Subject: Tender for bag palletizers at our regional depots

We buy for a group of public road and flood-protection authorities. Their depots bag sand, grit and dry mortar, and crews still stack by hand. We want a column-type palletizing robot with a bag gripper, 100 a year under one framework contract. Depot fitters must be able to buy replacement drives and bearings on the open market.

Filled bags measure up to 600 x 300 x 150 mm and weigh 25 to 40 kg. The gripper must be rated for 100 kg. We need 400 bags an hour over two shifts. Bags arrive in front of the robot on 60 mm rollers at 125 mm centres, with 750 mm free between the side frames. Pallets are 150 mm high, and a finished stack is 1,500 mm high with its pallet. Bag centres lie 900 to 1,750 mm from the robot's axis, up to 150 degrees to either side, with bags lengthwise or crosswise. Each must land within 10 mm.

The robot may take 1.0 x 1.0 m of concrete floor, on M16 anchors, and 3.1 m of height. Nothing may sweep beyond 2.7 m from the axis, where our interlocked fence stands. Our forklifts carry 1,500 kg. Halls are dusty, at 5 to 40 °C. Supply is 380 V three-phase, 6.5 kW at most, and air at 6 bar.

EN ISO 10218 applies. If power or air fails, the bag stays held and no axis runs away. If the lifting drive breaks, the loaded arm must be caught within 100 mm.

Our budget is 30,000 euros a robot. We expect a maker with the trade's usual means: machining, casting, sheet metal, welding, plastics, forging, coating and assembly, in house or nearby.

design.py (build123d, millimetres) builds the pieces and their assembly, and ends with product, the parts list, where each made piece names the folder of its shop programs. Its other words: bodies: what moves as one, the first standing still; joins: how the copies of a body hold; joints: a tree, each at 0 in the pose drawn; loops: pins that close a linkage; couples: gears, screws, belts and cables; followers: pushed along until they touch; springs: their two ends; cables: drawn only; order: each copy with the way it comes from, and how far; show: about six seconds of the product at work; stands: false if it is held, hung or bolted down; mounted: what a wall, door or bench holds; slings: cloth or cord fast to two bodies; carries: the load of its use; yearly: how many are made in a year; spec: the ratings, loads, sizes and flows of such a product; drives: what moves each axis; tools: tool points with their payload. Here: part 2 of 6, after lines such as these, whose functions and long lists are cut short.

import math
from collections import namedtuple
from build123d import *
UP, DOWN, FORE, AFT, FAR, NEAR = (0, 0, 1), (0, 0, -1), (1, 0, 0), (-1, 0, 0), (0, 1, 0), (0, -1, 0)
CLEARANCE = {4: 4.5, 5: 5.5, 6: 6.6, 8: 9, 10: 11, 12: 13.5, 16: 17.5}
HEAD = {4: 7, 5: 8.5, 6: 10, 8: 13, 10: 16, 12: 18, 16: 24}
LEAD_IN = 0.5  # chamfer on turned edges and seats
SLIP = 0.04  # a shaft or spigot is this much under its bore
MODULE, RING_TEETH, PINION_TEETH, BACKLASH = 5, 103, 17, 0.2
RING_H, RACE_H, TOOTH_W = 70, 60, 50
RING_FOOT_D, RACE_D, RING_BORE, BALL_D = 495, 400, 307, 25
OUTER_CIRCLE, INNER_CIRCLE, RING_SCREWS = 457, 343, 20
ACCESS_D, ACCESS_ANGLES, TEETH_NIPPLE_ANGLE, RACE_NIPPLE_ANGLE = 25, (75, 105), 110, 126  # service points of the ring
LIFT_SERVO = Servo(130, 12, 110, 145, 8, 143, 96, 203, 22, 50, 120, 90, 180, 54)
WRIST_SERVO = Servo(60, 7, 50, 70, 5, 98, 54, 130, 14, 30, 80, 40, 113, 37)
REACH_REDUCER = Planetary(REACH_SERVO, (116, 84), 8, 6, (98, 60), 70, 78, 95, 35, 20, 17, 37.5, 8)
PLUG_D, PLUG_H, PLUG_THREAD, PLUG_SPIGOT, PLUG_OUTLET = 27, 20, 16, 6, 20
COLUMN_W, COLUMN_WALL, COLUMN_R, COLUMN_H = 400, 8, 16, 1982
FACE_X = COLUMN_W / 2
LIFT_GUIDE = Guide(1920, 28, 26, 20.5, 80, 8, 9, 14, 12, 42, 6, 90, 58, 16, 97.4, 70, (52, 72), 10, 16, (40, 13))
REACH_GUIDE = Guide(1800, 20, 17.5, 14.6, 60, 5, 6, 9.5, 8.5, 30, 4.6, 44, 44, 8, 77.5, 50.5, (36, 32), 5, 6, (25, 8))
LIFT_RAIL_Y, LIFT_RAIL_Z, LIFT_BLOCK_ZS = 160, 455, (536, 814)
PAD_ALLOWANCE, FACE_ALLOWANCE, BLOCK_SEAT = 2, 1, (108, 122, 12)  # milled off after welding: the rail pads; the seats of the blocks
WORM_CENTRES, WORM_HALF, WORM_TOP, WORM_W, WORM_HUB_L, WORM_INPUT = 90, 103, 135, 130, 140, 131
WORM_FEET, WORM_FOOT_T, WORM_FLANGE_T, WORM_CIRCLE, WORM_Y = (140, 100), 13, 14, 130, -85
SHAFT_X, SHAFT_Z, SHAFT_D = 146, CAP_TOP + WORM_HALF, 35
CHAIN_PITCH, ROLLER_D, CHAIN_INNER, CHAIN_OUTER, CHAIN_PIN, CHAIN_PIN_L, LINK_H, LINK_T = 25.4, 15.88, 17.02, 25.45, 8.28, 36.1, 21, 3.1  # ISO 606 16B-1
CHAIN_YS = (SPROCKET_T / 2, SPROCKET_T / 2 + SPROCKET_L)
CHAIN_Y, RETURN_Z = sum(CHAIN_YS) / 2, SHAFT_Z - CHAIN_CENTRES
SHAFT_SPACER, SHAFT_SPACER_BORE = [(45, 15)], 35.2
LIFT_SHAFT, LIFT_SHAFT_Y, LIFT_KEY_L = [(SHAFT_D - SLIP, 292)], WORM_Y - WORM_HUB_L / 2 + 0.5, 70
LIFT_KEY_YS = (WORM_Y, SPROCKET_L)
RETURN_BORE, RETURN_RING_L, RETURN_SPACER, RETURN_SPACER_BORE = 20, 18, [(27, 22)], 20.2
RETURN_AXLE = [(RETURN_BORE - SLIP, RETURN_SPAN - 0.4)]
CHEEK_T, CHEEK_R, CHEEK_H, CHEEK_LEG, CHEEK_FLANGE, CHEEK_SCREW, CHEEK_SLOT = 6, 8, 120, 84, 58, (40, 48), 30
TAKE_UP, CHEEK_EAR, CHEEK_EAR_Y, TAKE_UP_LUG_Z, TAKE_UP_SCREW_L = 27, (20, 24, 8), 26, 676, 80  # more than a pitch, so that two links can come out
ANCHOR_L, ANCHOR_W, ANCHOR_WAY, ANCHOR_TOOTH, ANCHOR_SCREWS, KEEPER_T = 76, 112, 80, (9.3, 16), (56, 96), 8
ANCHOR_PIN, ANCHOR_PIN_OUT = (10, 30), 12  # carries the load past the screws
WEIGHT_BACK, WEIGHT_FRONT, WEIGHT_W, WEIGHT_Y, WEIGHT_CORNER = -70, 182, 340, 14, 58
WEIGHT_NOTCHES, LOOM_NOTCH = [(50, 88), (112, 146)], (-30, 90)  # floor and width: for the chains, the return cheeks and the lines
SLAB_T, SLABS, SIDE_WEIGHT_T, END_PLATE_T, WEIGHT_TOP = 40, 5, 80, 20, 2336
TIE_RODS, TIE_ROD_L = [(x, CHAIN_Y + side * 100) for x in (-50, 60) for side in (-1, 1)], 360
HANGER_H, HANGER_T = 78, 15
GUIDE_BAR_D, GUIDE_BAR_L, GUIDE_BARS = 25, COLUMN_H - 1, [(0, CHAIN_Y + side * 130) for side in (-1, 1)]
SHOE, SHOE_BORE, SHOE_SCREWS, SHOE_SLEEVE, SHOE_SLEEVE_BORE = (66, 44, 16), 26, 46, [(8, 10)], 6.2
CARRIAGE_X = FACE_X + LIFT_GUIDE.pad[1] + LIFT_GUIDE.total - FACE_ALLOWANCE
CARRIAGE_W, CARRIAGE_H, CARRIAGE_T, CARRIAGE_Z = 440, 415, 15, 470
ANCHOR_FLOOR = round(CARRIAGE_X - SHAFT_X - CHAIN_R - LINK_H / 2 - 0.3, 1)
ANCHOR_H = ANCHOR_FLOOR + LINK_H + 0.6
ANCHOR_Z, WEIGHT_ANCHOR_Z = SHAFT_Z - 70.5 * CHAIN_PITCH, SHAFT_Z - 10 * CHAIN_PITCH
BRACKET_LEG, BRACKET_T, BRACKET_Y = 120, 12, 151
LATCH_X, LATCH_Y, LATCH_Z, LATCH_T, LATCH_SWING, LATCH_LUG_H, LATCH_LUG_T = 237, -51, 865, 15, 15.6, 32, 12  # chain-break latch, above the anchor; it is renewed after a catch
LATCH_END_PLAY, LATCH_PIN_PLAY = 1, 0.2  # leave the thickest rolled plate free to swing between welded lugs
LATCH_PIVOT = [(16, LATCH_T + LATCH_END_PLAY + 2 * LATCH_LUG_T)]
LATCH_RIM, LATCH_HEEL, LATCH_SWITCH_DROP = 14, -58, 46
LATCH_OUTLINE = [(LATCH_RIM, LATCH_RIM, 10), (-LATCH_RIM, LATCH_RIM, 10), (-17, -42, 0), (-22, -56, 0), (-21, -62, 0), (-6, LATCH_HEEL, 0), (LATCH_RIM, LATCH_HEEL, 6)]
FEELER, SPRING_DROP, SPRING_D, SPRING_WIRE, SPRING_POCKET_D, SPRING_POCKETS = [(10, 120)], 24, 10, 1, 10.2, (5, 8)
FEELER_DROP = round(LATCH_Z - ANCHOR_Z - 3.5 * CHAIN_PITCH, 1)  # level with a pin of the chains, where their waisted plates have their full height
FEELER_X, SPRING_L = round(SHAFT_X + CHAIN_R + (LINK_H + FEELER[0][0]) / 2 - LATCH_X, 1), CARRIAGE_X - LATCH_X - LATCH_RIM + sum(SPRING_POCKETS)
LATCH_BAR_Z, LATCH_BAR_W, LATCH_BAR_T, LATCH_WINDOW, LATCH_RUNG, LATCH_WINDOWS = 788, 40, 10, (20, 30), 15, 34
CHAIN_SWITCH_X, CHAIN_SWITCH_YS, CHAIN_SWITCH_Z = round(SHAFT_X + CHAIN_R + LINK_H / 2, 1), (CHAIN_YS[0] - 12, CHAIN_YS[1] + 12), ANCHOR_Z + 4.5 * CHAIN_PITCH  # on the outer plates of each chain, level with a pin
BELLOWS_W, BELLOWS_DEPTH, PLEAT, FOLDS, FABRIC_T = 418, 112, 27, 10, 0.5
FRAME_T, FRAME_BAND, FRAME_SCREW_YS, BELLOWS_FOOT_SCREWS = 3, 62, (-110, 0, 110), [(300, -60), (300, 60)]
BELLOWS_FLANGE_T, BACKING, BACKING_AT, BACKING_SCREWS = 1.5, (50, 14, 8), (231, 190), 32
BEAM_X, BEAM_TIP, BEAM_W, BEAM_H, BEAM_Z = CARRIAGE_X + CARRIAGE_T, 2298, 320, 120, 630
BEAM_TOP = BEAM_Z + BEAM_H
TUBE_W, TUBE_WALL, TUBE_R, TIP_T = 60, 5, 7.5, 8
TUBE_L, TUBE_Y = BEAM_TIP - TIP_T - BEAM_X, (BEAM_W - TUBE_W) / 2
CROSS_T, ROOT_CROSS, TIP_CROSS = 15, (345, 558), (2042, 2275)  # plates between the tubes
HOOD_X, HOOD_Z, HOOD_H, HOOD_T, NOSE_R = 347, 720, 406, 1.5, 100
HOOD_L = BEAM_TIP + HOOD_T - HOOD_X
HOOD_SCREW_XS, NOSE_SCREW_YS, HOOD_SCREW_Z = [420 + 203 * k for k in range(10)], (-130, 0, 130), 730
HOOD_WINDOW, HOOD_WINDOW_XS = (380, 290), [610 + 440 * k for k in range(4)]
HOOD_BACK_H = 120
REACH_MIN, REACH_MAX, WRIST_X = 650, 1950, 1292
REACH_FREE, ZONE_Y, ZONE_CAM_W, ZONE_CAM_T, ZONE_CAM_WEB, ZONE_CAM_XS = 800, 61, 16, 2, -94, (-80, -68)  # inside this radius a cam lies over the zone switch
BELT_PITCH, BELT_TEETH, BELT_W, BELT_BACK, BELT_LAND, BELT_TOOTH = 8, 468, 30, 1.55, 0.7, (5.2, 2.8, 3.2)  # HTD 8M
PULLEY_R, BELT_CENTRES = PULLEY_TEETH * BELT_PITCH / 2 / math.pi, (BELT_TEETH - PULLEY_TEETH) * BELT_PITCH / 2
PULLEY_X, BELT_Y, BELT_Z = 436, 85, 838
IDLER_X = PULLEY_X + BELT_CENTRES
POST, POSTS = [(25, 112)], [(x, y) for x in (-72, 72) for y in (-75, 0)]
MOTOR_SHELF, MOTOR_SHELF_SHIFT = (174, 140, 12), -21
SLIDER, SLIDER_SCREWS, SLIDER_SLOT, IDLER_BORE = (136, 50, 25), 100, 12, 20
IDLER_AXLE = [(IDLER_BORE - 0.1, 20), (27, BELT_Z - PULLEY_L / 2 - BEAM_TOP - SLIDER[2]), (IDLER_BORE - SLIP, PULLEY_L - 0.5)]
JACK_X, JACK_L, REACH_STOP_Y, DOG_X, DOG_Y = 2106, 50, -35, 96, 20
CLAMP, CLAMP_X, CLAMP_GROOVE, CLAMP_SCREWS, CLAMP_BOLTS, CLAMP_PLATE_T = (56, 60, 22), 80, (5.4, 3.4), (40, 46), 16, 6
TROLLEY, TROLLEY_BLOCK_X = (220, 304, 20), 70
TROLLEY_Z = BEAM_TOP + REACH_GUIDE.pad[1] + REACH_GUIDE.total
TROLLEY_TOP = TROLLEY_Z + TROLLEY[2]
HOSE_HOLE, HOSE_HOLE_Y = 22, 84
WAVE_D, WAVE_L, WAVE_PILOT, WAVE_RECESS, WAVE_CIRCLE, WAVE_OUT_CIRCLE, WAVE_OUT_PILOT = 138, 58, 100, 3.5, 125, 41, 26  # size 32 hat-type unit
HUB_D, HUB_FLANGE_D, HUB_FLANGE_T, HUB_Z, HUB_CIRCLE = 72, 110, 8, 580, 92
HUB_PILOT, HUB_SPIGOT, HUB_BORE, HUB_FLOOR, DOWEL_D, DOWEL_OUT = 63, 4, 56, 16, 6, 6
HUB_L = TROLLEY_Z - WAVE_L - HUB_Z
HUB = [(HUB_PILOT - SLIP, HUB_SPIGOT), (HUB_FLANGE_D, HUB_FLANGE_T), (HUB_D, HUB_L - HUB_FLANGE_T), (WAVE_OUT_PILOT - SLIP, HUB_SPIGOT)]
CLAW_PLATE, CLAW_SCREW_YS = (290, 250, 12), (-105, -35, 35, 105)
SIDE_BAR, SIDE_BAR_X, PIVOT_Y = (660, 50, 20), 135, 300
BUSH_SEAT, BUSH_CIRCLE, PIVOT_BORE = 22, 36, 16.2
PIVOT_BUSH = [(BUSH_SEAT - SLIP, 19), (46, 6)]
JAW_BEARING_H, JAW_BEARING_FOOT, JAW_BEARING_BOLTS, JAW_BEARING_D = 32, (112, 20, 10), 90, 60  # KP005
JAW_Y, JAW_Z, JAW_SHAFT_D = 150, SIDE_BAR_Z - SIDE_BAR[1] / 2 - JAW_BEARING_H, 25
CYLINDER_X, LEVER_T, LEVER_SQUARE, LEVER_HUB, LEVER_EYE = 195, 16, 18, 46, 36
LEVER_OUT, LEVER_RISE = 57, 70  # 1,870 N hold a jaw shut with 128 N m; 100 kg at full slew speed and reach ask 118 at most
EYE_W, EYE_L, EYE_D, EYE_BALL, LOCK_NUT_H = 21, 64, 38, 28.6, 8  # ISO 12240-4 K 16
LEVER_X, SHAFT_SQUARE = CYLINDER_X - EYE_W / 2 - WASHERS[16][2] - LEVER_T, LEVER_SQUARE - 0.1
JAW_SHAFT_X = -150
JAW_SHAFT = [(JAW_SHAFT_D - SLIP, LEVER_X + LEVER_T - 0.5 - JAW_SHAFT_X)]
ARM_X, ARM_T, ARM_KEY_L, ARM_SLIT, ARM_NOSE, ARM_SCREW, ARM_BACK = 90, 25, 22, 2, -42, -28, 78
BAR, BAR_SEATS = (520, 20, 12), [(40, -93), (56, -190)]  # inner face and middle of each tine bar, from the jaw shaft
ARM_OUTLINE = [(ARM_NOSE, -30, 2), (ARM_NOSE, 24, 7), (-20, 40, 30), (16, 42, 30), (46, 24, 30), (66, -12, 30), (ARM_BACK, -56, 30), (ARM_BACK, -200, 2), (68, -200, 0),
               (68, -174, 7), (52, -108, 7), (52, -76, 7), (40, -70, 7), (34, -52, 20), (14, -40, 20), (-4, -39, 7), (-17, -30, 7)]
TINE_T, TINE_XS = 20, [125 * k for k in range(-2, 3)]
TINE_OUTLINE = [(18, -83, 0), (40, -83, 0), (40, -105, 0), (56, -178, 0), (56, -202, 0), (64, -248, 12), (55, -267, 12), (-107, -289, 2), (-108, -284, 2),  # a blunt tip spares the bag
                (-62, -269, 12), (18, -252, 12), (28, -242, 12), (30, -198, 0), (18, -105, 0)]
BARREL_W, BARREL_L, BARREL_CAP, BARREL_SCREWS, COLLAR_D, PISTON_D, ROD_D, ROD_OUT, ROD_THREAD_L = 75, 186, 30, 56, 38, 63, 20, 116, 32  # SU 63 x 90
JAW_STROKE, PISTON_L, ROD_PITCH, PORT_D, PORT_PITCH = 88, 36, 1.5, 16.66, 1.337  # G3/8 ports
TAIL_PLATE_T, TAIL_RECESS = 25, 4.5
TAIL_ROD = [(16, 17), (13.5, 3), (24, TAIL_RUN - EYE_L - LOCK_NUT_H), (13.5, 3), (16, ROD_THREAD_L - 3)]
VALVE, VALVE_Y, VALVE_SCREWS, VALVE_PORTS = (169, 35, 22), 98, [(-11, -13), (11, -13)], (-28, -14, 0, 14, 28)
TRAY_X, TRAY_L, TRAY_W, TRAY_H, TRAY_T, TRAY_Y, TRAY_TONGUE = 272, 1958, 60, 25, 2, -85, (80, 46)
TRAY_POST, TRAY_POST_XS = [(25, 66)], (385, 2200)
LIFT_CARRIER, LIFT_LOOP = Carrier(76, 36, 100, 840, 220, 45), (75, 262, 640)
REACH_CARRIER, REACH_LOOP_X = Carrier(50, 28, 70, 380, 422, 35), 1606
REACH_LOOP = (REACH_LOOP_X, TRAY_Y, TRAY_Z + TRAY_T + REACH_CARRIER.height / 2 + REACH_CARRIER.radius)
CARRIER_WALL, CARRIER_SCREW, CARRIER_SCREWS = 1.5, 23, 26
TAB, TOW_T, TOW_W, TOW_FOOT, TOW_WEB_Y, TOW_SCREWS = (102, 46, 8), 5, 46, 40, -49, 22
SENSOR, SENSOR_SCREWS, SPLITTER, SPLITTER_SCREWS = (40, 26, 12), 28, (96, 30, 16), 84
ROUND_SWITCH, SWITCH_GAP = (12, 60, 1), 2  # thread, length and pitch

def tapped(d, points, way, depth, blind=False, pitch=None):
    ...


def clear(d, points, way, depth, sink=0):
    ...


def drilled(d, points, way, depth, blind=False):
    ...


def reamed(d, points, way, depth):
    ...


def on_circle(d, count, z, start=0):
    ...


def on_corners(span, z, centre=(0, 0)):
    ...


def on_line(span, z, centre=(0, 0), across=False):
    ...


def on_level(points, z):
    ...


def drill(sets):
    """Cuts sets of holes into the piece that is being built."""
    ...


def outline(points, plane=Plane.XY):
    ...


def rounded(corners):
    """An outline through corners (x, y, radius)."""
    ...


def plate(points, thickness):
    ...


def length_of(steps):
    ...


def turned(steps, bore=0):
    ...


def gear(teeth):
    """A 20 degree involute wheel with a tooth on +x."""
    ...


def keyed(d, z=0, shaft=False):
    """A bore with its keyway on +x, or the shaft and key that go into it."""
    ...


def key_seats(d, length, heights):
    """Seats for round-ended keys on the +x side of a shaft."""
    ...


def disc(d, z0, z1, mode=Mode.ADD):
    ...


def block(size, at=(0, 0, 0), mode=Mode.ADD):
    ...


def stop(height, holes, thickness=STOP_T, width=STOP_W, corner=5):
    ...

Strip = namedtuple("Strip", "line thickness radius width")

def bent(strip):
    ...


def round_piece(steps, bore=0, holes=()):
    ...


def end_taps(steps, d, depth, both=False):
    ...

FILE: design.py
LIFT_SHAFT_HOLES = end_taps(LIFT_SHAFT, 10, 21, both=True)
LIFT_KEY_SEATS = [y - LIFT_SHAFT_Y for y in LIFT_KEY_YS]
RETURN_AXLE_HOLES = end_taps(RETURN_AXLE, 10, 18, both=True)


def make_lift_shaft():
    with BuildPart() as piece:
        revolve(turned(LIFT_SHAFT), axis=Axis.Z)
        extrude(key_seats(SHAFT_D, LIFT_KEY_L, LIFT_KEY_SEATS), amount=SHAFT_D, mode=Mode.SUBTRACT)
        drill(LIFT_SHAFT_HOLES)
    return piece.part


def make_shaft_spacer():
    return round_piece(SHAFT_SPACER, SHAFT_SPACER_BORE)


def make_return_axle():
    return round_piece(RETURN_AXLE, holes=RETURN_AXLE_HOLES)


def make_return_spacer():
    return round_piece(RETURN_SPACER, RETURN_SPACER_BORE)


RETURN_CHEEK = Strip([(CHEEK_T - CHEEK_LEG, CHEEK_T / 2), (CHEEK_T / 2, CHEEK_T / 2), (CHEEK_T / 2, CHEEK_FLANGE)], CHEEK_T, CHEEK_R, CHEEK_H)
RETURN_CHEEK_HOLES = [clear(10, [(SHAFT_X - FACE_X, CHEEK_T, CHEEK_H / 2)], NEAR, CHEEK_T)]


def make_cheek_ear():
    return drilled_plate(CHEEK_EAR, [])


def make_return_cheek():  # a screw on its ear jacks it down in its slots and tensions the chains
    with BuildPart() as piece:
        bent(RETURN_CHEEK)
        with BuildSketch(Plane.YZ):
            with Locations(*on_line(CHEEK_SCREW[1], 0, (CHEEK_SCREW[0], CHEEK_H / 2), True)):
                SlotCenterToCenter(CHEEK_SLOT, CLEARANCE[8], rotation=90)
        extrude(amount=CHEEK_T, mode=Mode.SUBTRACT)
        drill(RETURN_CHEEK_HOLES)
    return piece.part


CHAIN_ANCHOR_HOLES = [clear(8, on_corners(ANCHOR_SCREWS, ANCHOR_H), DOWN, ANCHOR_H), clear(6, on_line(ANCHOR_SCREWS[1], 0, across=True), UP, ANCHOR_H, 9),
                      drilled(ANCHOR_PIN[0], [(0, 0, 0)], UP, ANCHOR_FLOOR)]
CHAIN_KEEPER_HOLES = [tapped(8, on_corners(ANCHOR_SCREWS, KEEPER_T), DOWN, KEEPER_T), tapped(6, on_line(ANCHOR_SCREWS[1], KEEPER_T, across=True), DOWN, KEEPER_T)]
ANCHOR_TEETH = [(k * CHAIN_PITCH, y - CHAIN_Y) for k in (-1, 0, 1) for y in CHAIN_YS]


def make_chain_anchor():  # three teeth stand between the rollers of each chain
    with BuildPart() as piece:
        block((ANCHOR_L, ANCHOR_W, ANCHOR_H))
        block((ANCHOR_L, ANCHOR_WAY, ANCHOR_H), (0, 0, ANCHOR_FLOOR), Mode.SUBTRACT)
        with Locations(*ANCHOR_TEETH):
            block((*ANCHOR_TOOTH, ANCHOR_H))
        drill(CHAIN_ANCHOR_HOLES)
    return piece.part


def make_chain_keeper():  # two screws of its own close it over the chains before the anchor is bolted on
    with BuildPart() as piece:
        with BuildSketch():
            RectangleRounded(ANCHOR_L, ANCHOR_W, 3)
        extrude(amount=KEEPER_T)
        drill(CHAIN_KEEPER_HOLES)
    return piece.part


WEIGHT_SLAB_HOLES = [drilled(19, on_level(TIE_RODS, SLAB_T), DOWN, SLAB_T), drilled(GUIDE_BAR_D + 5, on_level(GUIDE_BARS, SLAB_T), DOWN, SLAB_T)]
SIDE_WEIGHT_HOLES = [drilled(h.d, [(x, y, SIDE_WEIGHT_T) for x, y, _ in h.points if y > CHAIN_Y], DOWN, SIDE_WEIGHT_T) for h in WEIGHT_SLAB_HOLES]
WEIGHT_PLATE_HOLES = [clear(16, on_level(TIE_RODS, END_PLATE_T), DOWN, END_PLATE_T), drilled(GUIDE_BAR_D + 5, on_level(GUIDE_BARS, END_PLATE_T), DOWN, END_PLATE_T),
                      tapped(6, [p for bar in GUIDE_BARS for p in on_line(SHOE_SCREWS, END_PLATE_T, bar)], DOWN, END_PLATE_T)]


def weight_outline():
    with BuildSketch() as sketch:
        with Locations((WEIGHT_BACK, WEIGHT_Y)):
            Rectangle(WEIGHT_FRONT - WEIGHT_BACK, WEIGHT_W, align=(Align.MIN, Align.CENTER))
        chamfer(sketch.vertices().group_by(Axis.X)[-1], WEIGHT_CORNER)
        for floor, width in WEIGHT_NOTCHES:
            with Locations((floor, CHAIN_Y)):
                RectangleRounded(WEIGHT_W, width, 8, align=(Align.MIN, Align.CENTER), mode=Mode.SUBTRACT)
        with Locations((LOOM_NOTCH[0], 0)):
            RectangleRounded(WEIGHT_W, LOOM_NOTCH[1], 20, align=(Align.MAX, Align.CENTER), mode=Mode.SUBTRACT)
    return sketch.sketch


def weight_layer(thickness, holes):
    with BuildPart() as piece:
        extrude(weight_outline(), amount=thickness)
        drill(holes)
    return piece.part


def make_weight_slab():
    return weight_layer(SLAB_T, WEIGHT_SLAB_HOLES)


def make_weight_plate():
    return weight_layer(END_PLATE_T, WEIGHT_PLATE_HOLES)


def make_side_weight():  # one on each side of the hanger, whose screws are reached between them
    with BuildPart() as piece:
        with BuildSketch():
            add(weight_outline())
            with Locations((0, CHAIN_Y + WEIGHT_NOTCHES[1][1] / 2)):
                Rectangle(COLUMN_W, COLUMN_W, align=(Align.CENTER, Align.MAX), mode=Mode.SUBTRACT)
        extrude(amount=SIDE_WEIGHT_T)
        drill(SIDE_WEIGHT_HOLES)
    return piece.part


HANGER_DROP = WEIGHT_TOP - END_PLATE_T - WEIGHT_ANCHOR_Z
WEIGHT_HANGER_HOLES = [clear(8, on_corners(ANCHOR_SCREWS[::-1], 0, (0, -HANGER_DROP)), UP, HANGER_T), drilled(ANCHOR_PIN[0] + 0.2, [(0, -HANGER_DROP, 0)], UP, HANGER_T)]


def make_weight_hanger():
    with BuildPart() as piece:
        with BuildSketch() as sketch:
            Rectangle(ANCHOR_W + 12, HANGER_H, align=(Align.CENTER, Align.MAX))
            fillet(sketch.vertices().group_by(Axis.Y)[0], 8)
        extrude(amount=HANGER_T)
        drill(WEIGHT_HANGER_HOLES)
    return piece.part


GUIDE_SHOE_HOLES = [clear(6, on_line(SHOE_SCREWS, SHOE[2]), DOWN, SHOE[2], SHOE[2] - length_of(SHOE_SLEEVE))._replace(d=SHOE_SLEEVE[0][0] + 0.2),
                    drilled(SHOE_BORE, [(0, 0, SHOE[2])], DOWN, SHOE[2])]


def make_guide_shoe():  # its screws are drawn down on steel sleeves
    return drilled_plate(SHOE, GUIDE_SHOE_HOLES, 6)


# ---------------------------------------------------------------- Carriage, beam and hood
LIFT_TOW_Z = LIFT_LOOP[2] + LIFT_CARRIER.moving - CARRIER_SCREW
CARRIAGE_PLATE_HOLES = [
    clear(10, [p for side in (-1, 1) for z in LIFT_BLOCK_ZS for p in on_corners(LIFT_GUIDE.screws[::-1], CARRIAGE_T, (side * LIFT_RAIL_Y, z - CARRIAGE_Z))], DOWN, CARRIAGE_T),
    drilled(ANCHOR_PIN[0] + 0.2, [(CHAIN_Y, ANCHOR_Z - CARRIAGE_Z, CARRIAGE_T)], DOWN, CARRIAGE_T),
    clear(8, on_corners(ANCHOR_SCREWS[::-1], CARRIAGE_T, (CHAIN_Y, ANCHOR_Z - CARRIAGE_Z)), DOWN, CARRIAGE_T),
    tapped(6, [(y, CARRIAGE_H, CARRIAGE_T / 2) for y in FRAME_SCREW_YS], NEAR, 12, True),
    tapped(6, on_line(TOW_SCREWS, CARRIAGE_T / 2, (CARRIAGE_W / 2, LIFT_TOW_Z - CARRIAGE_Z), True), AFT, 14, True),
    drilled(SPRING_POCKET_D, [(LATCH_Y, LATCH_Z - SPRING_DROP - CARRIAGE_Z, 0)], UP, SPRING_POCKETS[1], True),
    tapped(ROUND_SWITCH[0], [(LATCH_Y, LATCH_Z - LATCH_SWITCH_DROP - CARRIAGE_Z, CARRIAGE_T), *[(y, CHAIN_SWITCH_Z - CARRIAGE_Z, CARRIAGE_T) for y in CHAIN_SWITCH_YS]], DOWN, CARRIAGE_T, pitch=ROUND_SWITCH[2])]
CARRIAGE_CORNERS = on_corners((CARRIAGE_W, CARRIAGE_H), 0, (0, CARRIAGE_H / 2))


def make_carriage_plate():
    with BuildPart() as piece:
        with BuildSketch():
            RectangleRounded(CARRIAGE_W, CARRIAGE_H, 2, align=(Align.CENTER, Align.MIN))
        extrude(amount=CARRIAGE_T)
        with BuildSketch():  # seats of the four blocks
            with Locations(*CARRIAGE_CORNERS):
                RectangleRounded(2 * BLOCK_SEAT[0], 2 * BLOCK_SEAT[1], BLOCK_SEAT[2])
        extrude(amount=FACE_ALLOWANCE, mode=Mode.SUBTRACT)
        drill(CARRIAGE_PLATE_HOLES)
    return piece.part


def make_beam_bracket():
    with BuildPart() as piece:
        plate([(0, 0), (0, -BRACKET_LEG), (3, -BRACKET_LEG), (BRACKET_LEG, -3), (BRACKET_LEG, 0)], BRACKET_T)
    return piece.part


LATCH_LUG_HOLES = [drilled(LATCH_PIVOT[0][0] + LATCH_PIN_PLAY, [(0, CARRIAGE_X - LATCH_X, LATCH_LUG_T)], DOWN, LATCH_LUG_T)]
LATCH_WALLS = (LATCH_RIM - LATCH_PIVOT[0][0] / 2, LATCH_RIM - FEELER_X - FEELER[0][0] / 2)  # that the set screws of pivot and feeler pass
FALL_LATCH_HOLES = [reamed(LATCH_PIVOT[0][0], [(0, 0, LATCH_T)], DOWN, LATCH_T), reamed(FEELER[0][0], [(FEELER_X, -FEELER_DROP, LATCH_T)], DOWN, LATCH_T),
                    tapped(5, [(0, LATCH_RIM, LATCH_T / 2)], NEAR, LATCH_WALLS[0] + 1), tapped(5, [(LATCH_RIM, -FEELER_DROP, LATCH_T / 2)], AFT, LATCH_WALLS[1] + 1),
                    drilled(SPRING_POCKET_D, [(LATCH_RIM, -SPRING_DROP, LATCH_T / 2)], AFT, SPRING_POCKETS[0], True)]


def make_latch_lug():
    return stop(LATCH_LUG_H, LATCH_LUG_HOLES, LATCH_LUG_T)


def make_fall_latch():  # the runs that carry the beam hold its feeler back; if both go slack, its nose swings into the next window of the latch bar
    with BuildPart() as piece:
        extrude(rounded(LATCH_OUTLINE), amount=LATCH_T, dir=UP)
        drill(FALL_LATCH_HOLES)
    return piece.part


def make_latch_bar():  # the carriage falls one window at most
    pitch = LATCH_WINDOW[1] + LATCH_RUNG
    length = LATCH_WINDOWS * pitch + LATCH_RUNG
    with BuildPart() as piece:
        with BuildSketch():
            with Locations((0, length / 2)):
                Rectangle(LATCH_BAR_W, length)
                with GridLocations(0, pitch, 1, LATCH_WINDOWS):
                    RectangleRounded(*LATCH_WINDOW, 1, mode=Mode.SUBTRACT)
        extrude(amount=LATCH_BAR_T)
    return piece.part


BELLOWS_FRAME_HOLES = [drilled(7, [(CARRIAGE_X + CARRIAGE_T / 2 - FACE_X, y, FRAME_T) for y in FRAME_SCREW_YS], DOWN, FRAME_T),
                       drilled(6, [(x - FACE_X, y, 0) for x, y in BELLOWS_FOOT_SCREWS], UP, FRAME_T)]


def channel(width, depth, side, front, z=0):
    """A flat U that opens toward the column."""
    half = [(2, width / 2 - side), (2, width / 2), (depth, width / 2)]
    return outline([(depth - front, width / 2 - side), *half, *[(x, -y) for x, y in half[::-1]], (depth - front, side - width / 2)], Plane.XY.offset(z))


def make_bellows_frame():
    with BuildPart() as piece:
        extrude(channel(BELLOWS_W, BELLOWS_DEPTH, PLEAT - 1, FRAME_BAND), amount=FRAME_T, dir=UP)
        drill(BELLOWS_FRAME_HOLES)
    return piece.part


BELLOWS_BACKING_HOLES = [tapped(5, on_line(BACKING_SCREWS, BACKING[2]), DOWN, BACKING[2])]


def make_bellows_backing():
    return drilled_plate(BACKING, BELLOWS_BACKING_HOLES, 3)


BEAM_TUBE_HOLES = [tapped(5, [(x - BEAM_X, side * TUBE_W / 2, HOOD_SCREW_Z - BEAM_Z - BEAM_H / 2) for x in HOOD_SCREW_XS], (0, -side, 0), TUBE_WALL) for side in (-1, 1)]


def make_beam_tube():  # tapped on both sides, so that it serves left and right; the inner holes take clips and vent it
    with BuildPart() as piece:
        with BuildSketch(Plane.YZ):
            RectangleRounded(TUBE_W, BEAM_H, TUBE_R)
            RectangleRounded(TUBE_W - 2 * TUBE_WALL, BEAM_H - 2 * TUBE_WALL, TUBE_R - TUBE_WALL, mode=Mode.SUBTRACT)
        extrude(amount=TUBE_L)
        drill(BEAM_TUBE_HOLES)
    return piece.part


def drilled_plate(size, holes, corner=0, centre=(0, 0)):
    with BuildPart() as piece:
        block(size, (*centre, 0))
        if corner:
            fillet(piece.edges().filter_by(Axis.Z), corner)
        drill(holes)
    return piece.part


TIP_PLATE_HOLES = [tapped(5, [(y, HOOD_SCREW_Z - BEAM_Z - BEAM_H / 2, TIP_T) for y in NOSE_SCREW_YS], DOWN, TIP_T)]
REACH_SENSOR_XS = (ROOT_CROSS[1] - SENSOR[1] / 2, TIP_CROSS[0] + SENSOR[1] / 2)
ROOT_CROSS_X, TIP_CROSS_X = sum(ROOT_CROSS) / 2, sum(TIP_CROSS) / 2
ROOT_CROSS_PLATE_HOLES = [tapped(10, [(PULLEY_X + x - ROOT_CROSS_X, BELT_Y + y, CROSS_T) for x, y in POSTS], DOWN, CROSS_T),
                          tapped(4, [p for y in (DOG_Y, ZONE_Y) for p in on_line(SENSOR_SCREWS, CROSS_T, (REACH_SENSOR_XS[0] - ROOT_CROSS_X, y), True)], DOWN, 8, True)]
TIP_CROSS_PLATE_HOLES = [tapped(10, on_line(SLIDER_SCREWS, CROSS_T, (IDLER_X - TIP_CROSS_X, BELT_Y)), DOWN, CROSS_T),
                         tapped(4, on_line(SENSOR_SCREWS, CROSS_T, (REACH_SENSOR_XS[1] - TIP_CROSS_X, DOG_Y), True), DOWN, 8, True)]


def make_tip_plate():
    return drilled_plate((BEAM_W, BEAM_H, TIP_T), TIP_PLATE_HOLES, TUBE_R)


def make_root_cross_plate():
    return drilled_plate((ROOT_CROSS[1] - ROOT_CROSS[0], BEAM_W - 2 * TUBE_W, CROSS_T), ROOT_CROSS_PLATE_HOLES)


def make_tip_cross_plate():
    return drilled_plate((TIP_CROSS[1] - TIP_CROSS[0], BEAM_W - 2 * TUBE_W, CROSS_T), TIP_CROSS_PLATE_HOLES)


HOOD_SIDE_HOLES = [drilled(6.5, [(x - HOOD_X, HOOD_SCREW_Z - HOOD_Z, HOOD_T) for x in HOOD_SCREW_XS], DOWN, HOOD_T)]
HOOD_TOP = Strip([(0, HOOD_H - HOOD_T / 2), (HOOD_L - HOOD_T / 2, HOOD_H - HOOD_T / 2), (HOOD_L - HOOD_T / 2, 0)], HOOD_T, NOSE_R - HOOD_T, BEAM_W)
HOOD_TOP_HOLES = [drilled(6.5, [(HOOD_L, HOOD_SCREW_Z - HOOD_Z, BEAM_W / 2 + y) for y in NOSE_SCREW_YS], AFT, HOOD_T)]


def make_hood_side():
    with BuildPart() as piece:
        with BuildSketch() as sketch:
            Rectangle(HOOD_L, HOOD_H, align=Align.MIN)
            fillet(sketch.vertices().group_by(Axis.X)[-1].sort_by(Axis.Y)[-1], NOSE_R)
        extrude(amount=HOOD_T)
        drill(HOOD_SIDE_HOLES)
    return piece.part


def make_hood_top():
    with BuildPart() as piece:
        bent(HOOD_TOP)
        with BuildSketch(Plane.XZ.offset(-HOOD_H)):
            with Locations(*[(x - HOOD_X, BEAM_W / 2) for x in HOOD_WINDOW_XS]):
                RectangleRounded(*HOOD_WINDOW, 5)
        extrude(amount=HOOD_T, mode=Mode.SUBTRACT)
        drill(HOOD_TOP_HOLES)
    return piece.part


def make_hood_back():
    return drilled_plate((BEAM_W, HOOD_BACK_H, HOOD_T), [])


# ---------------------------------------------------------------- Reach drive, cable ways and trolley
MOTOR_SHELF_HOLES = [clear(10, on_level(POSTS, MOTOR_SHELF[2]), DOWN, MOTOR_SHELF[2]), tapped(REACH_REDUCER.screw, on_corners(REACH_REDUCER.screws, MOTOR_SHELF[2]), DOWN, MOTOR_SHELF[2])]
IDLER_SLIDER_HOLES = [drilled(IDLER_BORE, [(0, 0, SLIDER[2])], DOWN, SLIDER[2])]
IDLER_AXLE_HOLES = end_taps(IDLER_AXLE, 8, 17)
TRAY_POST_HOLES = end_taps(TRAY_POST, 6, 13)


def make_shelf_post():
    return round_piece(POST, CLEARANCE[10])


def make_motor_shelf():
    with BuildPart() as piece:
        with BuildSketch():
            with Locations((0, MOTOR_SHELF_SHIFT)):
                RectangleRounded(*MOTOR_SHELF[:2], 10)
            Circle(REACH_REDUCER.pilot / 2, mode=Mode.SUBTRACT)
        extrude(amount=MOTOR_SHELF[2])
        drill(MOTOR_SHELF_HOLES)
    return piece.part


def make_idler_slider():
    with BuildPart() as piece:
        with BuildSketch():
            Rectangle(*SLIDER[:2])
            with GridLocations(SLIDER_SCREWS, 0, 2, 1):
                SlotCenterToCenter(SLIDER_SLOT, CLEARANCE[10], mode=Mode.SUBTRACT)
        extrude(amount=SLIDER[2])
        drill(IDLER_SLIDER_HOLES)
    return piece.part


def make_idler_axle():
    return round_piece(IDLER_AXLE, holes=IDLER_AXLE_HOLES)


def make_tray_post():
    return round_piece(TRAY_POST, holes=TRAY_POST_HOLES)


TRAY_HALF = (TRAY_W - TRAY_T) / 2
CABLE_TRAY = Strip([(-TRAY_HALF, TRAY_H), (-TRAY_HALF, TRAY_T / 2), (TRAY_HALF, TRAY_T / 2), (TRAY_HALF, TRAY_H)], TRAY_T, TRAY_T, TRAY_L)
CABLE_TRAY_HOLES = [drilled(7.5, [(0, TRAY_T, x - TRAY_X) for x in TRAY_POST_XS], NEAR, TRAY_T),
                    drilled(6, on_line(CARRIER_SCREWS, REACH_LOOP_X - REACH_CARRIER.fixed + CARRIER_SCREW - TRAY_X), FAR, TRAY_T)]


def make_cable_tray():
    with BuildPart() as piece:
        bent(CABLE_TRAY)
        for side in (-1, 1):  # a flat tongue reaches out of the hood to the carriage
            block((TRAY_W, 2 * TRAY_H, TRAY_TONGUE[0]), (side * (TRAY_W + TRAY_TONGUE[1]) / 2, 0, 0), Mode.SUBTRACT)
        drill(CABLE_TRAY_HOLES)
    return piece.part


CARRIER_TAB_HOLES = [drilled(6, on_line(CARRIER_SCREWS, TAB[2], (LIFT_LOOP[1] - FACE_X - TAB[0] / 2, 0)), DOWN, TAB[2])]
LIFT_TOW_X = LIFT_LOOP[0] + LIFT_CARRIER.radius + LIFT_CARRIER.height / 2 - BEAM_X
LIFT_TOW_ARM = Strip([(0, TOW_T / 2), (LIFT_TOW_X + TOW_T / 2, TOW_T / 2), (LIFT_TOW_X + TOW_T / 2, FACE_X + TAB[0] - CARRIAGE_W / 2)], TOW_T, TOW_T, TOW_W)
LIFT_TOW_ARM_HOLES = [drilled(7, [(-CARRIAGE_T / 2, TOW_T, (TOW_W + side * TOW_SCREWS) / 2) for side in (-1, 1)], NEAR, TOW_T),
                      tapped(5, on_line(CARRIER_SCREWS, TOW_W / 2, (LIFT_TOW_X, LIFT_LOOP[1] - CARRIAGE_W / 2), True), FORE, TOW_T)]
REACH_TOW_H = REACH_LOOP[2] + REACH_CARRIER.radius + REACH_CARRIER.height / 2 + TOW_T - TROLLEY_TOP
REACH_TOW_X = REACH_LOOP_X - REACH_CARRIER.moving + CARRIER_SCREW - WRIST_X
REACH_TOW_ARM = Strip([(TOW_FOOT, TOW_T / 2), (0, TOW_T / 2), (0, REACH_TOW_H - TOW_T / 2), (TRAY_Y - REACH_CARRIER.width / 2 - TOW_WEB_Y, REACH_TOW_H - TOW_T / 2)], TOW_T, TOW_T, TOW_W)
REACH_TOW_ARM_HOLES = [drilled(7, [(TOW_FOOT - 12, TOW_T, (TOW_W + side * TOW_SCREWS) / 2) for side in (-1, 1)], NEAR, TOW_T),
                       tapped(5, on_line(CARRIER_SCREWS, TOW_W / 2, (TRAY_Y - TOW_WEB_Y, REACH_TOW_H - TOW_T)), FAR, TOW_T)]


def make_carrier_tab():
    return drilled_plate(TAB, CARRIER_TAB_HOLES)


def make_lift_tow_arm():
    with BuildPart() as piece:
        bent(LIFT_TOW_ARM)
        drill(LIFT_TOW_ARM_HOLES)
    return piece.part


def make_reach_tow_arm():
    with BuildPart() as piece:
        bent(REACH_TOW_ARM)
        drill(REACH_TOW_ARM_HOLES)
    return piece.part


ZONE_CAM_H, ZONE_CAM_TAIL = TROLLEY_Z - BEAM_TOP - SENSOR[2] - SWITCH_GAP, REACH_SENSOR_XS[0] - REACH_FREE
ZONE_CAM = Strip([(ZONE_CAM_TAIL, ZONE_CAM_T / 2), (ZONE_CAM_WEB, ZONE_CAM_T / 2), (ZONE_CAM_WEB, ZONE_CAM_H - ZONE_CAM_T / 2), (ZONE_CAM_XS[1] + 8, ZONE_CAM_H - ZONE_CAM_T / 2)],
                 ZONE_CAM_T, ZONE_CAM_T, ZONE_CAM_W)
ZONE_CAM_HOLES = [drilled(5, [(x, ZONE_CAM_H - ZONE_CAM_T, ZONE_CAM_W / 2) for x in ZONE_CAM_XS], FAR, ZONE_CAM_T)]


def make_zone_cam():
    with BuildPart() as piece:
        bent(ZONE_CAM)
        drill(ZONE_CAM_HOLES)
    return piece.part


CLAMP_FACE_Y = round(BELT_Y - PULLEY_R + BELT_LAND, 1)
TROLLEY_BLOCKS = on_corners((2 * TROLLEY_BLOCK_X, 2 * TUBE_Y), 0)
TROLLEY_HOLES = [clear(5, [p for x, y, _ in TROLLEY_BLOCKS for p in on_corners(REACH_GUIDE.screws, TROLLEY[2], (x, y))], DOWN, TROLLEY[2], 5.2),
                 clear(6, on_circle(WAVE_CIRCLE, 8, TROLLEY[2], 22.5), DOWN, TROLLEY[2], 7),
                 tapped(5, on_circle(WRIST_SERVO.circle, 4, TROLLEY[2], 45), DOWN, 11, True),
                 tapped(6, on_line(CLAMP_BOLTS, TROLLEY[2], (CLAMP_X, CLAMP_FACE_Y + CLAMP[2] - 9)) + on_line(TOW_SCREWS, TROLLEY[2], (REACH_TOW_X, TOW_WEB_Y + TOW_FOOT - 12)), DOWN, 13, True),
                 tapped(8, on_line(2 * DOG_X, TROLLEY[2], (0, DOG_Y)), DOWN, TROLLEY[2]), tapped(4, [(x, ZONE_Y, 0) for x in ZONE_CAM_XS], UP, 12, True),
                 drilled(HOSE_HOLE, [(0, HOSE_HOLE_Y, TROLLEY[2])], DOWN, TROLLEY[2])]


def make_trolley():
    with BuildPart() as piece:
        with BuildSketch():
            RectangleRounded(*TROLLEY[:2], 6)
            Circle(WRIST_SERVO.pilot / 2, mode=Mode.SUBTRACT)
        extrude(amount=TROLLEY[2])
        disc(WAVE_PILOT, 0, WAVE_RECESS, Mode.SUBTRACT)
        drill(TROLLEY_HOLES)
    return piece.part


BELT_CLAMP_HOLES = [tapped(5, on_corners(CLAMP_SCREWS, CLAMP[2] - CLAMP_GROOVE[1]), DOWN, 11, True), clear(6, on_line(CLAMP_BOLTS, 9, (0, CLAMP[1] / 2)), NEAR, CLAMP[1])]

CLAMP_PLATE_HOLES = [drilled(6, on_corners(CLAMP_SCREWS, CLAMP_PLATE_T), DOWN, CLAMP_PLATE_T)]
CLAMP_GROOVE_XS = [BELT_PITCH * (k - 2.5) for k in range(6)]


def make_belt_clamp():  # six grooves take the belt's teeth
    with BuildPart() as piece:
        floor = CLAMP[2] - CLAMP_GROOVE[1]
        block((*CLAMP[:2], floor))
        block((CLAMP[0], BELT_W + 2, CLAMP[2]))
        with Locations(*[(x, 0, floor) for x in CLAMP_GROOVE_XS]):
            block((CLAMP_GROOVE[0], CLAMP[1], CLAMP_GROOVE[1]), mode=Mode.SUBTRACT)
        drill(BELT_CLAMP_HOLES)
    return piece.part


def make_clamp_plate():
    return drilled_plate((*CLAMP[:2], CLAMP_PLATE_T), CLAMP_PLATE_HOLES, 3)


# ---------------------------------------------------------------- Wrist hub and claw
WRIST_HUB_HOLES = [clear(8, on_circle(HUB_CIRCLE, 6, HUB_SPIGOT), UP, HUB_FLANGE_T), drilled(DOWEL_D + 0.3, on_circle(HUB_CIRCLE, 1, HUB_SPIGOT, 90), UP, HUB_FLANGE_T),
                   clear(8, on_circle(WAVE_OUT_CIRCLE, 6, HUB_SPIGOT + HUB_L), DOWN, HUB_FLOOR), drilled(DOWEL_D, on_circle(WAVE_OUT_CIRCLE, 1, HUB_SPIGOT + HUB_L, 90), DOWN, HUB_FLOOR)]
HUB_BORE_L = HUB_SPIGOT + HUB_L - HUB_FLOOR


def make_wrist_hub():
    with BuildPart() as piece:
        revolve(turned(HUB), axis=Axis.Z)
        disc(HUB_BORE, 0, HUB_BORE_L, Mode.SUBTRACT)
        drill(WRIST_HUB_HOLES)
    return piece.part


CLAW_SPLITTER_Y, CLAW_LEAD_X = 70, 75  # under the plate
CLAW_PLATE_HOLES = [clear(8, [(side * SIDE_BAR_X, y, CLAW_PLATE[2]) for side in (-1, 1) for y in CLAW_SCREW_YS], DOWN, CLAW_PLATE[2]),
                    tapped(8, on_circle(HUB_CIRCLE, 6, CLAW_PLATE[2]), DOWN, CLAW_PLATE[2]), drilled(DOWEL_D, on_circle(HUB_CIRCLE, 1, CLAW_PLATE[2], 90), DOWN, CLAW_PLATE[2]),
                    tapped(4, [(x, VALVE_Y + y, CLAW_PLATE[2]) for x, y in VALVE_SCREWS] + on_line(SPLITTER_SCREWS, CLAW_PLATE[2], (0, CLAW_SPLITTER_Y)), DOWN, CLAW_PLATE[2]),
                    drilled(HOSE_HOLE, on_line(2 * CLAW_LEAD_X, CLAW_PLATE[2], (0, CLAW_SPLITTER_Y)), DOWN, CLAW_PLATE[2])]


def make_claw_plate():
    with BuildPart() as piece:
        with BuildSketch():
            RectangleRounded(*CLAW_PLATE[:2], 3)
            Circle(HUB_PILOT / 2, mode=Mode.SUBTRACT)
        extrude(amount=CLAW_PLATE[2])
        drill(CLAW_PLATE_HOLES)
    return piece.part


JAW_BUFFER_Y = 250
SIDE_BAR_HOLES = [reamed(BUSH_SEAT, on_line(2 * PIVOT_Y, SIDE_BAR[2]), DOWN, SIDE_BAR[2]),
                  tapped(4, [(x - PIVOT_Y, y, z) for x, y, z in on_circle(BUSH_CIRCLE, 4, SIDE_BAR[2], 45)], DOWN, 8, True),
                  tapped(4, [(x + PIVOT_Y, y, z) for x, y, z in on_circle(BUSH_CIRCLE, 4, 0, 45)], UP, 8, True),
                  tapped(8, [(y, SIDE_BAR[1] / 2, SIDE_BAR[2] / 2) for y in CLAW_SCREW_YS], NEAR, 16, True),
                  tapped(8, [p for side in (-1, 1) for p in on_line(JAW_BEARING_BOLTS, SIDE_BAR[2] / 2, (side * JAW_Y, -SIDE_BAR[1] / 2))], FAR, 18, True),
                  tapped(6, [(JAW_BUFFER_Y, -SIDE_BAR[1] / 2, SIDE_BAR[2] / 2)], FAR, 12, True)]
PIVOT_BUSH_HOLES = [clear(4, on_circle(BUSH_CIRCLE, 4, length_of(PIVOT_BUSH), 45), DOWN, PIVOT_BUSH[1][1])]
PIVOT_SPACER_X = SIDE_BAR_X + SIDE_BAR[2] / 2 + PIVOT_BUSH[1][1]
PIVOT_SPACER = [(24, CYLINDER_X - EYE_W / 2 - PIVOT_SPACER_X)]


def make_side_bar():
    with BuildPart() as piece:
        block(SIDE_BAR)
        drill(SIDE_BAR_HOLES)
    return piece.part


def make_pivot_bush():
    return round_piece(PIVOT_BUSH, PIVOT_BORE, PIVOT_BUSH_HOLES)


def make_pivot_spacer():
    return round_piece(PIVOT_SPACER, PIVOT_BORE)


JAW_SHAFT_HOLES = end_taps(JAW_SHAFT, 8, 17)
JAW_KEY_SEATS = [side * ARM_X - JAW_SHAFT_X for side in (-1, 1)]


def make_jaw_shaft():
    with BuildPart() as piece:
        revolve(turned(JAW_SHAFT), axis=Axis.Z)
        extrude(key_seats(JAW_SHAFT_D, ARM_KEY_L, JAW_KEY_SEATS), amount=JAW_SHAFT_D, mode=Mode.SUBTRACT)
        with BuildSketch(Plane.XY.offset(LEVER_X - JAW_SHAFT_X)):  # square for the lever
            Circle(JAW_SHAFT_D)
            Rectangle(SHAFT_SQUARE, SHAFT_SQUARE, mode=Mode.SUBTRACT)
        extrude(amount=LEVER_T, mode=Mode.SUBTRACT)
        drill(JAW_SHAFT_HOLES)
    return piece.part


JAW_LEVER_HOLES = [tapped(16, [(LEVER_OUT, LEVER_RISE, LEVER_T)], DOWN, LEVER_T)]


def make_jaw_lever():
    pin = Vector(LEVER_OUT, LEVER_RISE)
    lean = math.degrees(math.acos((LEVER_HUB - LEVER_EYE) / 2 / pin.length))
    hub, eye = ([centre + (pin.normalized() * d / 2).rotate(Axis.Z, a) for a in (lean, tip, -lean)] for centre, d, tip in ((Vector(), LEVER_HUB, 180), (pin, LEVER_EYE, 0)))
    with BuildPart() as piece:
        with BuildSketch():
            with BuildLine():
                ThreePointArc(*hub)
                Line(hub[2], eye[2])
                ThreePointArc(*eye[::-1])
                Line(eye[0], hub[0])
            make_face()
            Rectangle(LEVER_SQUARE, LEVER_SQUARE, mode=Mode.SUBTRACT)
        extrude(amount=LEVER_T, dir=UP)
        drill(JAW_LEVER_HOLES)
    return piece.part


ARM_SCREW_GRIP = 4  # under the heads of the screws that hold the tine bars
SWING_ARM_HOLES = [*[clear(6, [(ARM_BACK, z, ARM_T / 2)], AFT, ARM_BACK - y - BAR[2], ARM_BACK - y - BAR[2] - ARM_SCREW_GRIP) for y, z in BAR_SEATS],
                   clear(8, [(ARM_SCREW, ARM_OUTLINE[0][1], ARM_T / 2)], FAR, -ARM_OUTLINE[0][1] - ARM_SLIT / 2),
                   tapped(8, [(ARM_SCREW, ARM_SLIT / 2, ARM_T / 2)], FAR, 17, True)]


def make_swing_arm():
    with BuildPart() as piece:
        extrude(rounded(ARM_OUTLINE), amount=ARM_T, dir=UP)
        extrude(keyed(JAW_SHAFT_D), amount=ARM_T, mode=Mode.SUBTRACT)
        block((-ARM_NOSE, ARM_SLIT, ARM_T), (ARM_NOSE / 2, 0, 0), Mode.SUBTRACT)
        drill(SWING_ARM_HOLES)
    return piece.part


TINE_BAR_HOLES = [clear(6, [(x, 0, BAR[2]) for x in TINE_XS], DOWN, BAR[2], 6), tapped(6, on_line(2 * ARM_X, BAR[2]), DOWN, BAR[2])]
TINE_HOLES = [tapped(6, [(y, z, TINE_T / 2)], AFT, 12, True) for y, z in BAR_SEATS]


def make_tine_bar():
    return drilled_plate(BAR, TINE_BAR_HOLES)


def make_tine():
    with BuildPart() as piece:
        extrude(rounded(TINE_OUTLINE), amount=TINE_T, dir=UP)
        drill(TINE_HOLES)
    return piece.part


TAIL_PLATE_HOLES = [clear(8, on_corners((BARREL_SCREWS,) * 2, TAIL_PLATE_T), DOWN, TAIL_PLATE_T, 8), tapped(16, [(0, 0, TAIL_PLATE_T)], DOWN, TAIL_PLATE_T - TAIL_RECESS, pitch=ROD_PITCH)]


def make_tail_plate():  # fits the rear cap of an SU 63 cylinder
    with BuildPart() as piece:
        with BuildSketch():
            RectangleRounded(BARREL_W, BARREL_W, 6)
        extrude(amount=TAIL_PLATE_T)
        disc(COLLAR_D, 0, TAIL_RECESS, Mode.SUBTRACT)
        drill(TAIL_PLATE_HOLES)
    return piece.part


TAIL_ROD_HOLES = [drilled(8, [(TAIL_ROD[2][0] / 2, 0, length_of(TAIL_ROD[:2]) + TAIL_ROD[2][1] / 2)], AFT, TAIL_ROD[2][0])]  # for a tommy bar


def make_tail_rod():
    return round_piece(TAIL_ROD, holes=TAIL_ROD_HOLES)


# ---------------------------------------------------------------- Bought drives and guides
OUTER_RING_HOLES = [clear(16, on_circle(OUTER_CIRCLE, RING_SCREWS, RACE_H), DOWN, RACE_H, 17)]
INNER_RING_HOLES = [tapped(16, on_circle(INNER_CIRCLE, RING_SCREWS, RING_H, 180 / RING_SCREWS), DOWN, 32)]


def make_slewing_ring_gear():
    with BuildPart() as piece:
        extrude(Plane.XY.offset(RACE_H - TOOTH_W) * gear(RING_TEETH), amount=TOOTH_W, dir=UP)
        disc(RING_FOOT_D, 0, RACE_H)
        disc(RACE_D + 2, 0, RACE_H, Mode.SUBTRACT)
        with Locations((0, 0, RING_H / 2)):
            Torus(RACE_D / 2, BALL_D / 2 + 0.15, mode=Mode.SUBTRACT)
        drill(OUTER_RING_HOLES)
    return piece.part


def make_slewing_ring_inner_race():
    with BuildPart() as piece:
        disc(RACE_D - 2, RING_H - RACE_H, RING_H)
        disc(RING_BORE, 0, RING_H, Mode.SUBTRACT)
        with Locations((0, 0, RING_H / 2)):
            Torus(RACE_D / 2, BALL_D / 2)
        drill(INNER_RING_HOLES)
        way = Vector(1, 0).rotate(Axis.Z, RACE_NIPPLE_ANGLE)  # grease way to the balls
        drill([drilled(5, on_circle(INNER_CIRCLE, 1, RING_H, RACE_NIPPLE_ANGLE), DOWN, RING_H / 2 + 3),
               drilled(4, on_circle(INNER_CIRCLE, 1, RING_H / 2, RACE_NIPPLE_ANGLE), way, (RACE_D - INNER_CIRCLE - BALL_D) / 2)])
    return piece.part


def make_lip_seal(root_d, lip_d):
    root, lip = root_d / 2, lip_d / 2
    with BuildPart() as piece:
        revolve(outline([(root, 3), (root, 7), ((root + lip) / 2, 7), (lip, 0), (0.2 * root + 0.8 * lip, 0), (0.6 * root + 0.4 * lip, 3)], Plane.XZ), axis=Axis.Z)
    return piece.part


def servo_holes(s):
    return [clear(s.screw, on_circle(s.circle, 4, s.flange_t, 45), DOWN, s.flange_t),
            tapped(PLUG_THREAD, [(s.power_out, 0, s.power_at), (s.encoder_out, 0, s.encoder_at)], AFT, PLUG_SPIGOT + 2, pitch=1)]


def brake_at(s):
    """Where the stator ends and the spring brake begins."""
    return s.body - round(s.flange / 4)


def make_servo_case(s):
    notch, seams = s.circle / 2 / math.sqrt(2) - HEAD[s.screw] / 2 - 2, (s.flange_t + 8, brake_at(s))
    with BuildPart() as piece:
        with BuildSketch():
            RectangleRounded(s.flange, s.flange, s.flange / 16)
        extrude(amount=s.body)
        with BuildSketch(Plane.XY.offset(s.flange_t)):  # corner reliefs for the screws
            with GridLocations(2 * notch + s.flange, 2 * notch + s.flange, 2, 2):
                RectangleRounded(s.flange, s.flange, HEAD[s.screw] / 2 + 2)
        extrude(amount=s.body, mode=Mode.SUBTRACT)
        with BuildSketch(Plane.XY.offset(seams[0])):  # flutes between the ribs of the stator housing
            with PolarLocations(s.flange / 2, 4):
                with GridLocations(0, s.flange / 9, 1, 4):
                    Rectangle(3, s.flange / 26)
        extrude(amount=seams[1] - seams[0], mode=Mode.SUBTRACT)
        with BuildSketch(*[Plane.XY.offset(z) for z in seams]):  # seams of the end shield and the brake housing
            Rectangle(2 * s.flange, 2 * s.flange)
            Rectangle(s.flange - 2, s.flange - 2, mode=Mode.SUBTRACT)
        extrude(amount=0.5, both=True, mode=Mode.SUBTRACT)
        disc(s.cap_d, s.body, s.length)  # encoder cap
        chamfer(piece.edges().group_by(Axis.Z)[-1], s.flange / 20)
        disc(s.pilot - SLIP, -3, 0)
        chamfer(piece.edges().group_by(Axis.Z)[0], LEAD_IN)
        for at, out, d in ((s.power_at, s.power_out, max(0.32 * s.flange, 24)), (s.encoder_at, s.encoder_out, 22)):
            with Locations(Plane((0, 0, at), z_dir=FORE)):
                disc(d, 0, out)
        disc(s.shaft + 0.1, -3, s.body + 12, Mode.SUBTRACT)
        disc(0.58 * s.flange + 1, *seams, Mode.SUBTRACT)  # stator bore
        disc(0.7 * s.flange + 1, brake_at(s) + 3.8, brake_at(s) + 8.2, Mode.SUBTRACT)  # brake, released
        disc(0.6 * s.cap_d, s.body + 6, s.body + 16, Mode.SUBTRACT)
        drill(servo_holes(s))
    return piece.part


def rotor_holes(s):
    return [tapped(5, [(0, 0, -s.shaft_l)], UP, 12)]


def make_servo_rotor(s):
    with BuildPart() as piece:
        disc(s.shaft - SLIP, -s.shaft_l, s.body + 12)
        extrude(keyed(s.shaft, 1 - s.shaft_l, True), amount=s.shaft_l - 10)
        disc(0.58 * s.flange, s.flange_t + 8.2, brake_at(s) - 0.2)  # magnets
        disc(0.7 * s.flange, brake_at(s) + 4, brake_at(s) + 8)  # brake disc
        disc(0.5 * s.cap_d, s.body + 10, s.body + 12)  # encoder disc
        drill(rotor_holes(s))
    return piece.part


def make_motor_plug():
    with BuildPart() as piece:
        disc(PLUG_D, 0, PLUG_H)
        chamfer(piece.edges().group_by(Axis.Z)[-1], 1.5)
        disc(PLUG_THREAD, -PLUG_SPIGOT, 0)
        with Locations(Plane((0, 0, PLUG_H / 2), z_dir=FORE)):
            disc(16, 0, PLUG_OUTLET)
    return piece.part


def planetary_holes(r):
    return [clear(r.screw, on_corners(r.screws, r.foot_t), DOWN, r.foot_t), tapped(r.servo.screw, on_circle(r.servo.circle, 4, r.length, 45), DOWN, 18)]


def planetary_shaft_holes(r):
    return [tapped(r.tap, [(0, 0, -r.shoulder - r.shaft_l)], UP, 22)]


def planetary_room(r):
    """Floor, roof and diameter of the room that the planets run in."""
    return 0.4 * (r.length - r.adapter_h), r.length - r.adapter_h - 4, 0.8 * r.body_d


def make_planetary_housing(r):
    floor, roof, room = planetary_room(r)
    with BuildPart() as piece:
        with BuildSketch():
            RectangleRounded(*r.foot, 8)
        extrude(amount=r.foot_t)
        disc(r.body_d, 0, r.length)
        with BuildSketch(Plane.XY.offset(r.length)):
            RectangleRounded(r.servo.flange + 2, r.servo.flange + 2, r.servo.flange / 12)
        extrude(amount=-r.adapter_h)
        disc(r.pilot - SLIP, -5, 0)
        chamfer(piece.edges().group_by(Axis.Z)[0], LEAD_IN)
        for d, z0, z1 in ((r.shaft + 8.1, -5, floor), (room, floor, roof), (r.servo.shaft + 16.1, roof, r.length), (r.servo.pilot, r.length - 4, r.length)):
            disc(d, z0, z1, Mode.SUBTRACT)
        drill(planetary_holes(r))
    return piece.part


def make_planetary_carrier(r):
    floor, roof, room = planetary_room(r)
    with BuildPart() as piece:
        extrude(keyed(r.shaft, -r.shoulder - r.shaft_l, True), amount=r.shaft_l)
        disc(r.shaft + 8, -r.shoulder, floor + 1)
        disc(room - 4, floor + 0.2, floor + 10)
        with PolarLocations(0.29 * room, 3):  # planets
            disc(0.41 * room, floor + 10, roof - 1)
        drill(planetary_shaft_holes(r))
    return piece.part


def make_planetary_sun(r):
    floor, roof, room = planetary_room(r)
    with BuildPart() as piece:
        disc(0.16 * room, floor + 10.5, roof)
        disc(r.servo.shaft + 16, roof, r.length - 5)
        extrude(keyed(r.servo.shaft, r.length), amount=-r.servo.shaft_l, mode=Mode.SUBTRACT)
    return piece.part


WORM_HOUSING_HOLES = [drilled(13, [(x, -WORM_HALF, z) for x, z, _ in on_corners(WORM_FEET, 0)], FAR, WORM_FOOT_T),
                      tapped(8, [(-WORM_INPUT, WORM_CENTRES + y, z) for y, z, _ in on_circle(LIFT_SERVO.circle, 4, 0, 45)], FORE, WORM_FLANGE_T)]
WORM_AXIS = Plane((-WORM_INPUT, WORM_CENTRES, 0), x_dir=FAR, z_dir=FORE)
WORM_D, WHEEL_W = 40, 44
WORM_FIN, WORM_FIN_YS, WORM_PAD = (40, 4), (66, 80, 94), (100, 20, 8)
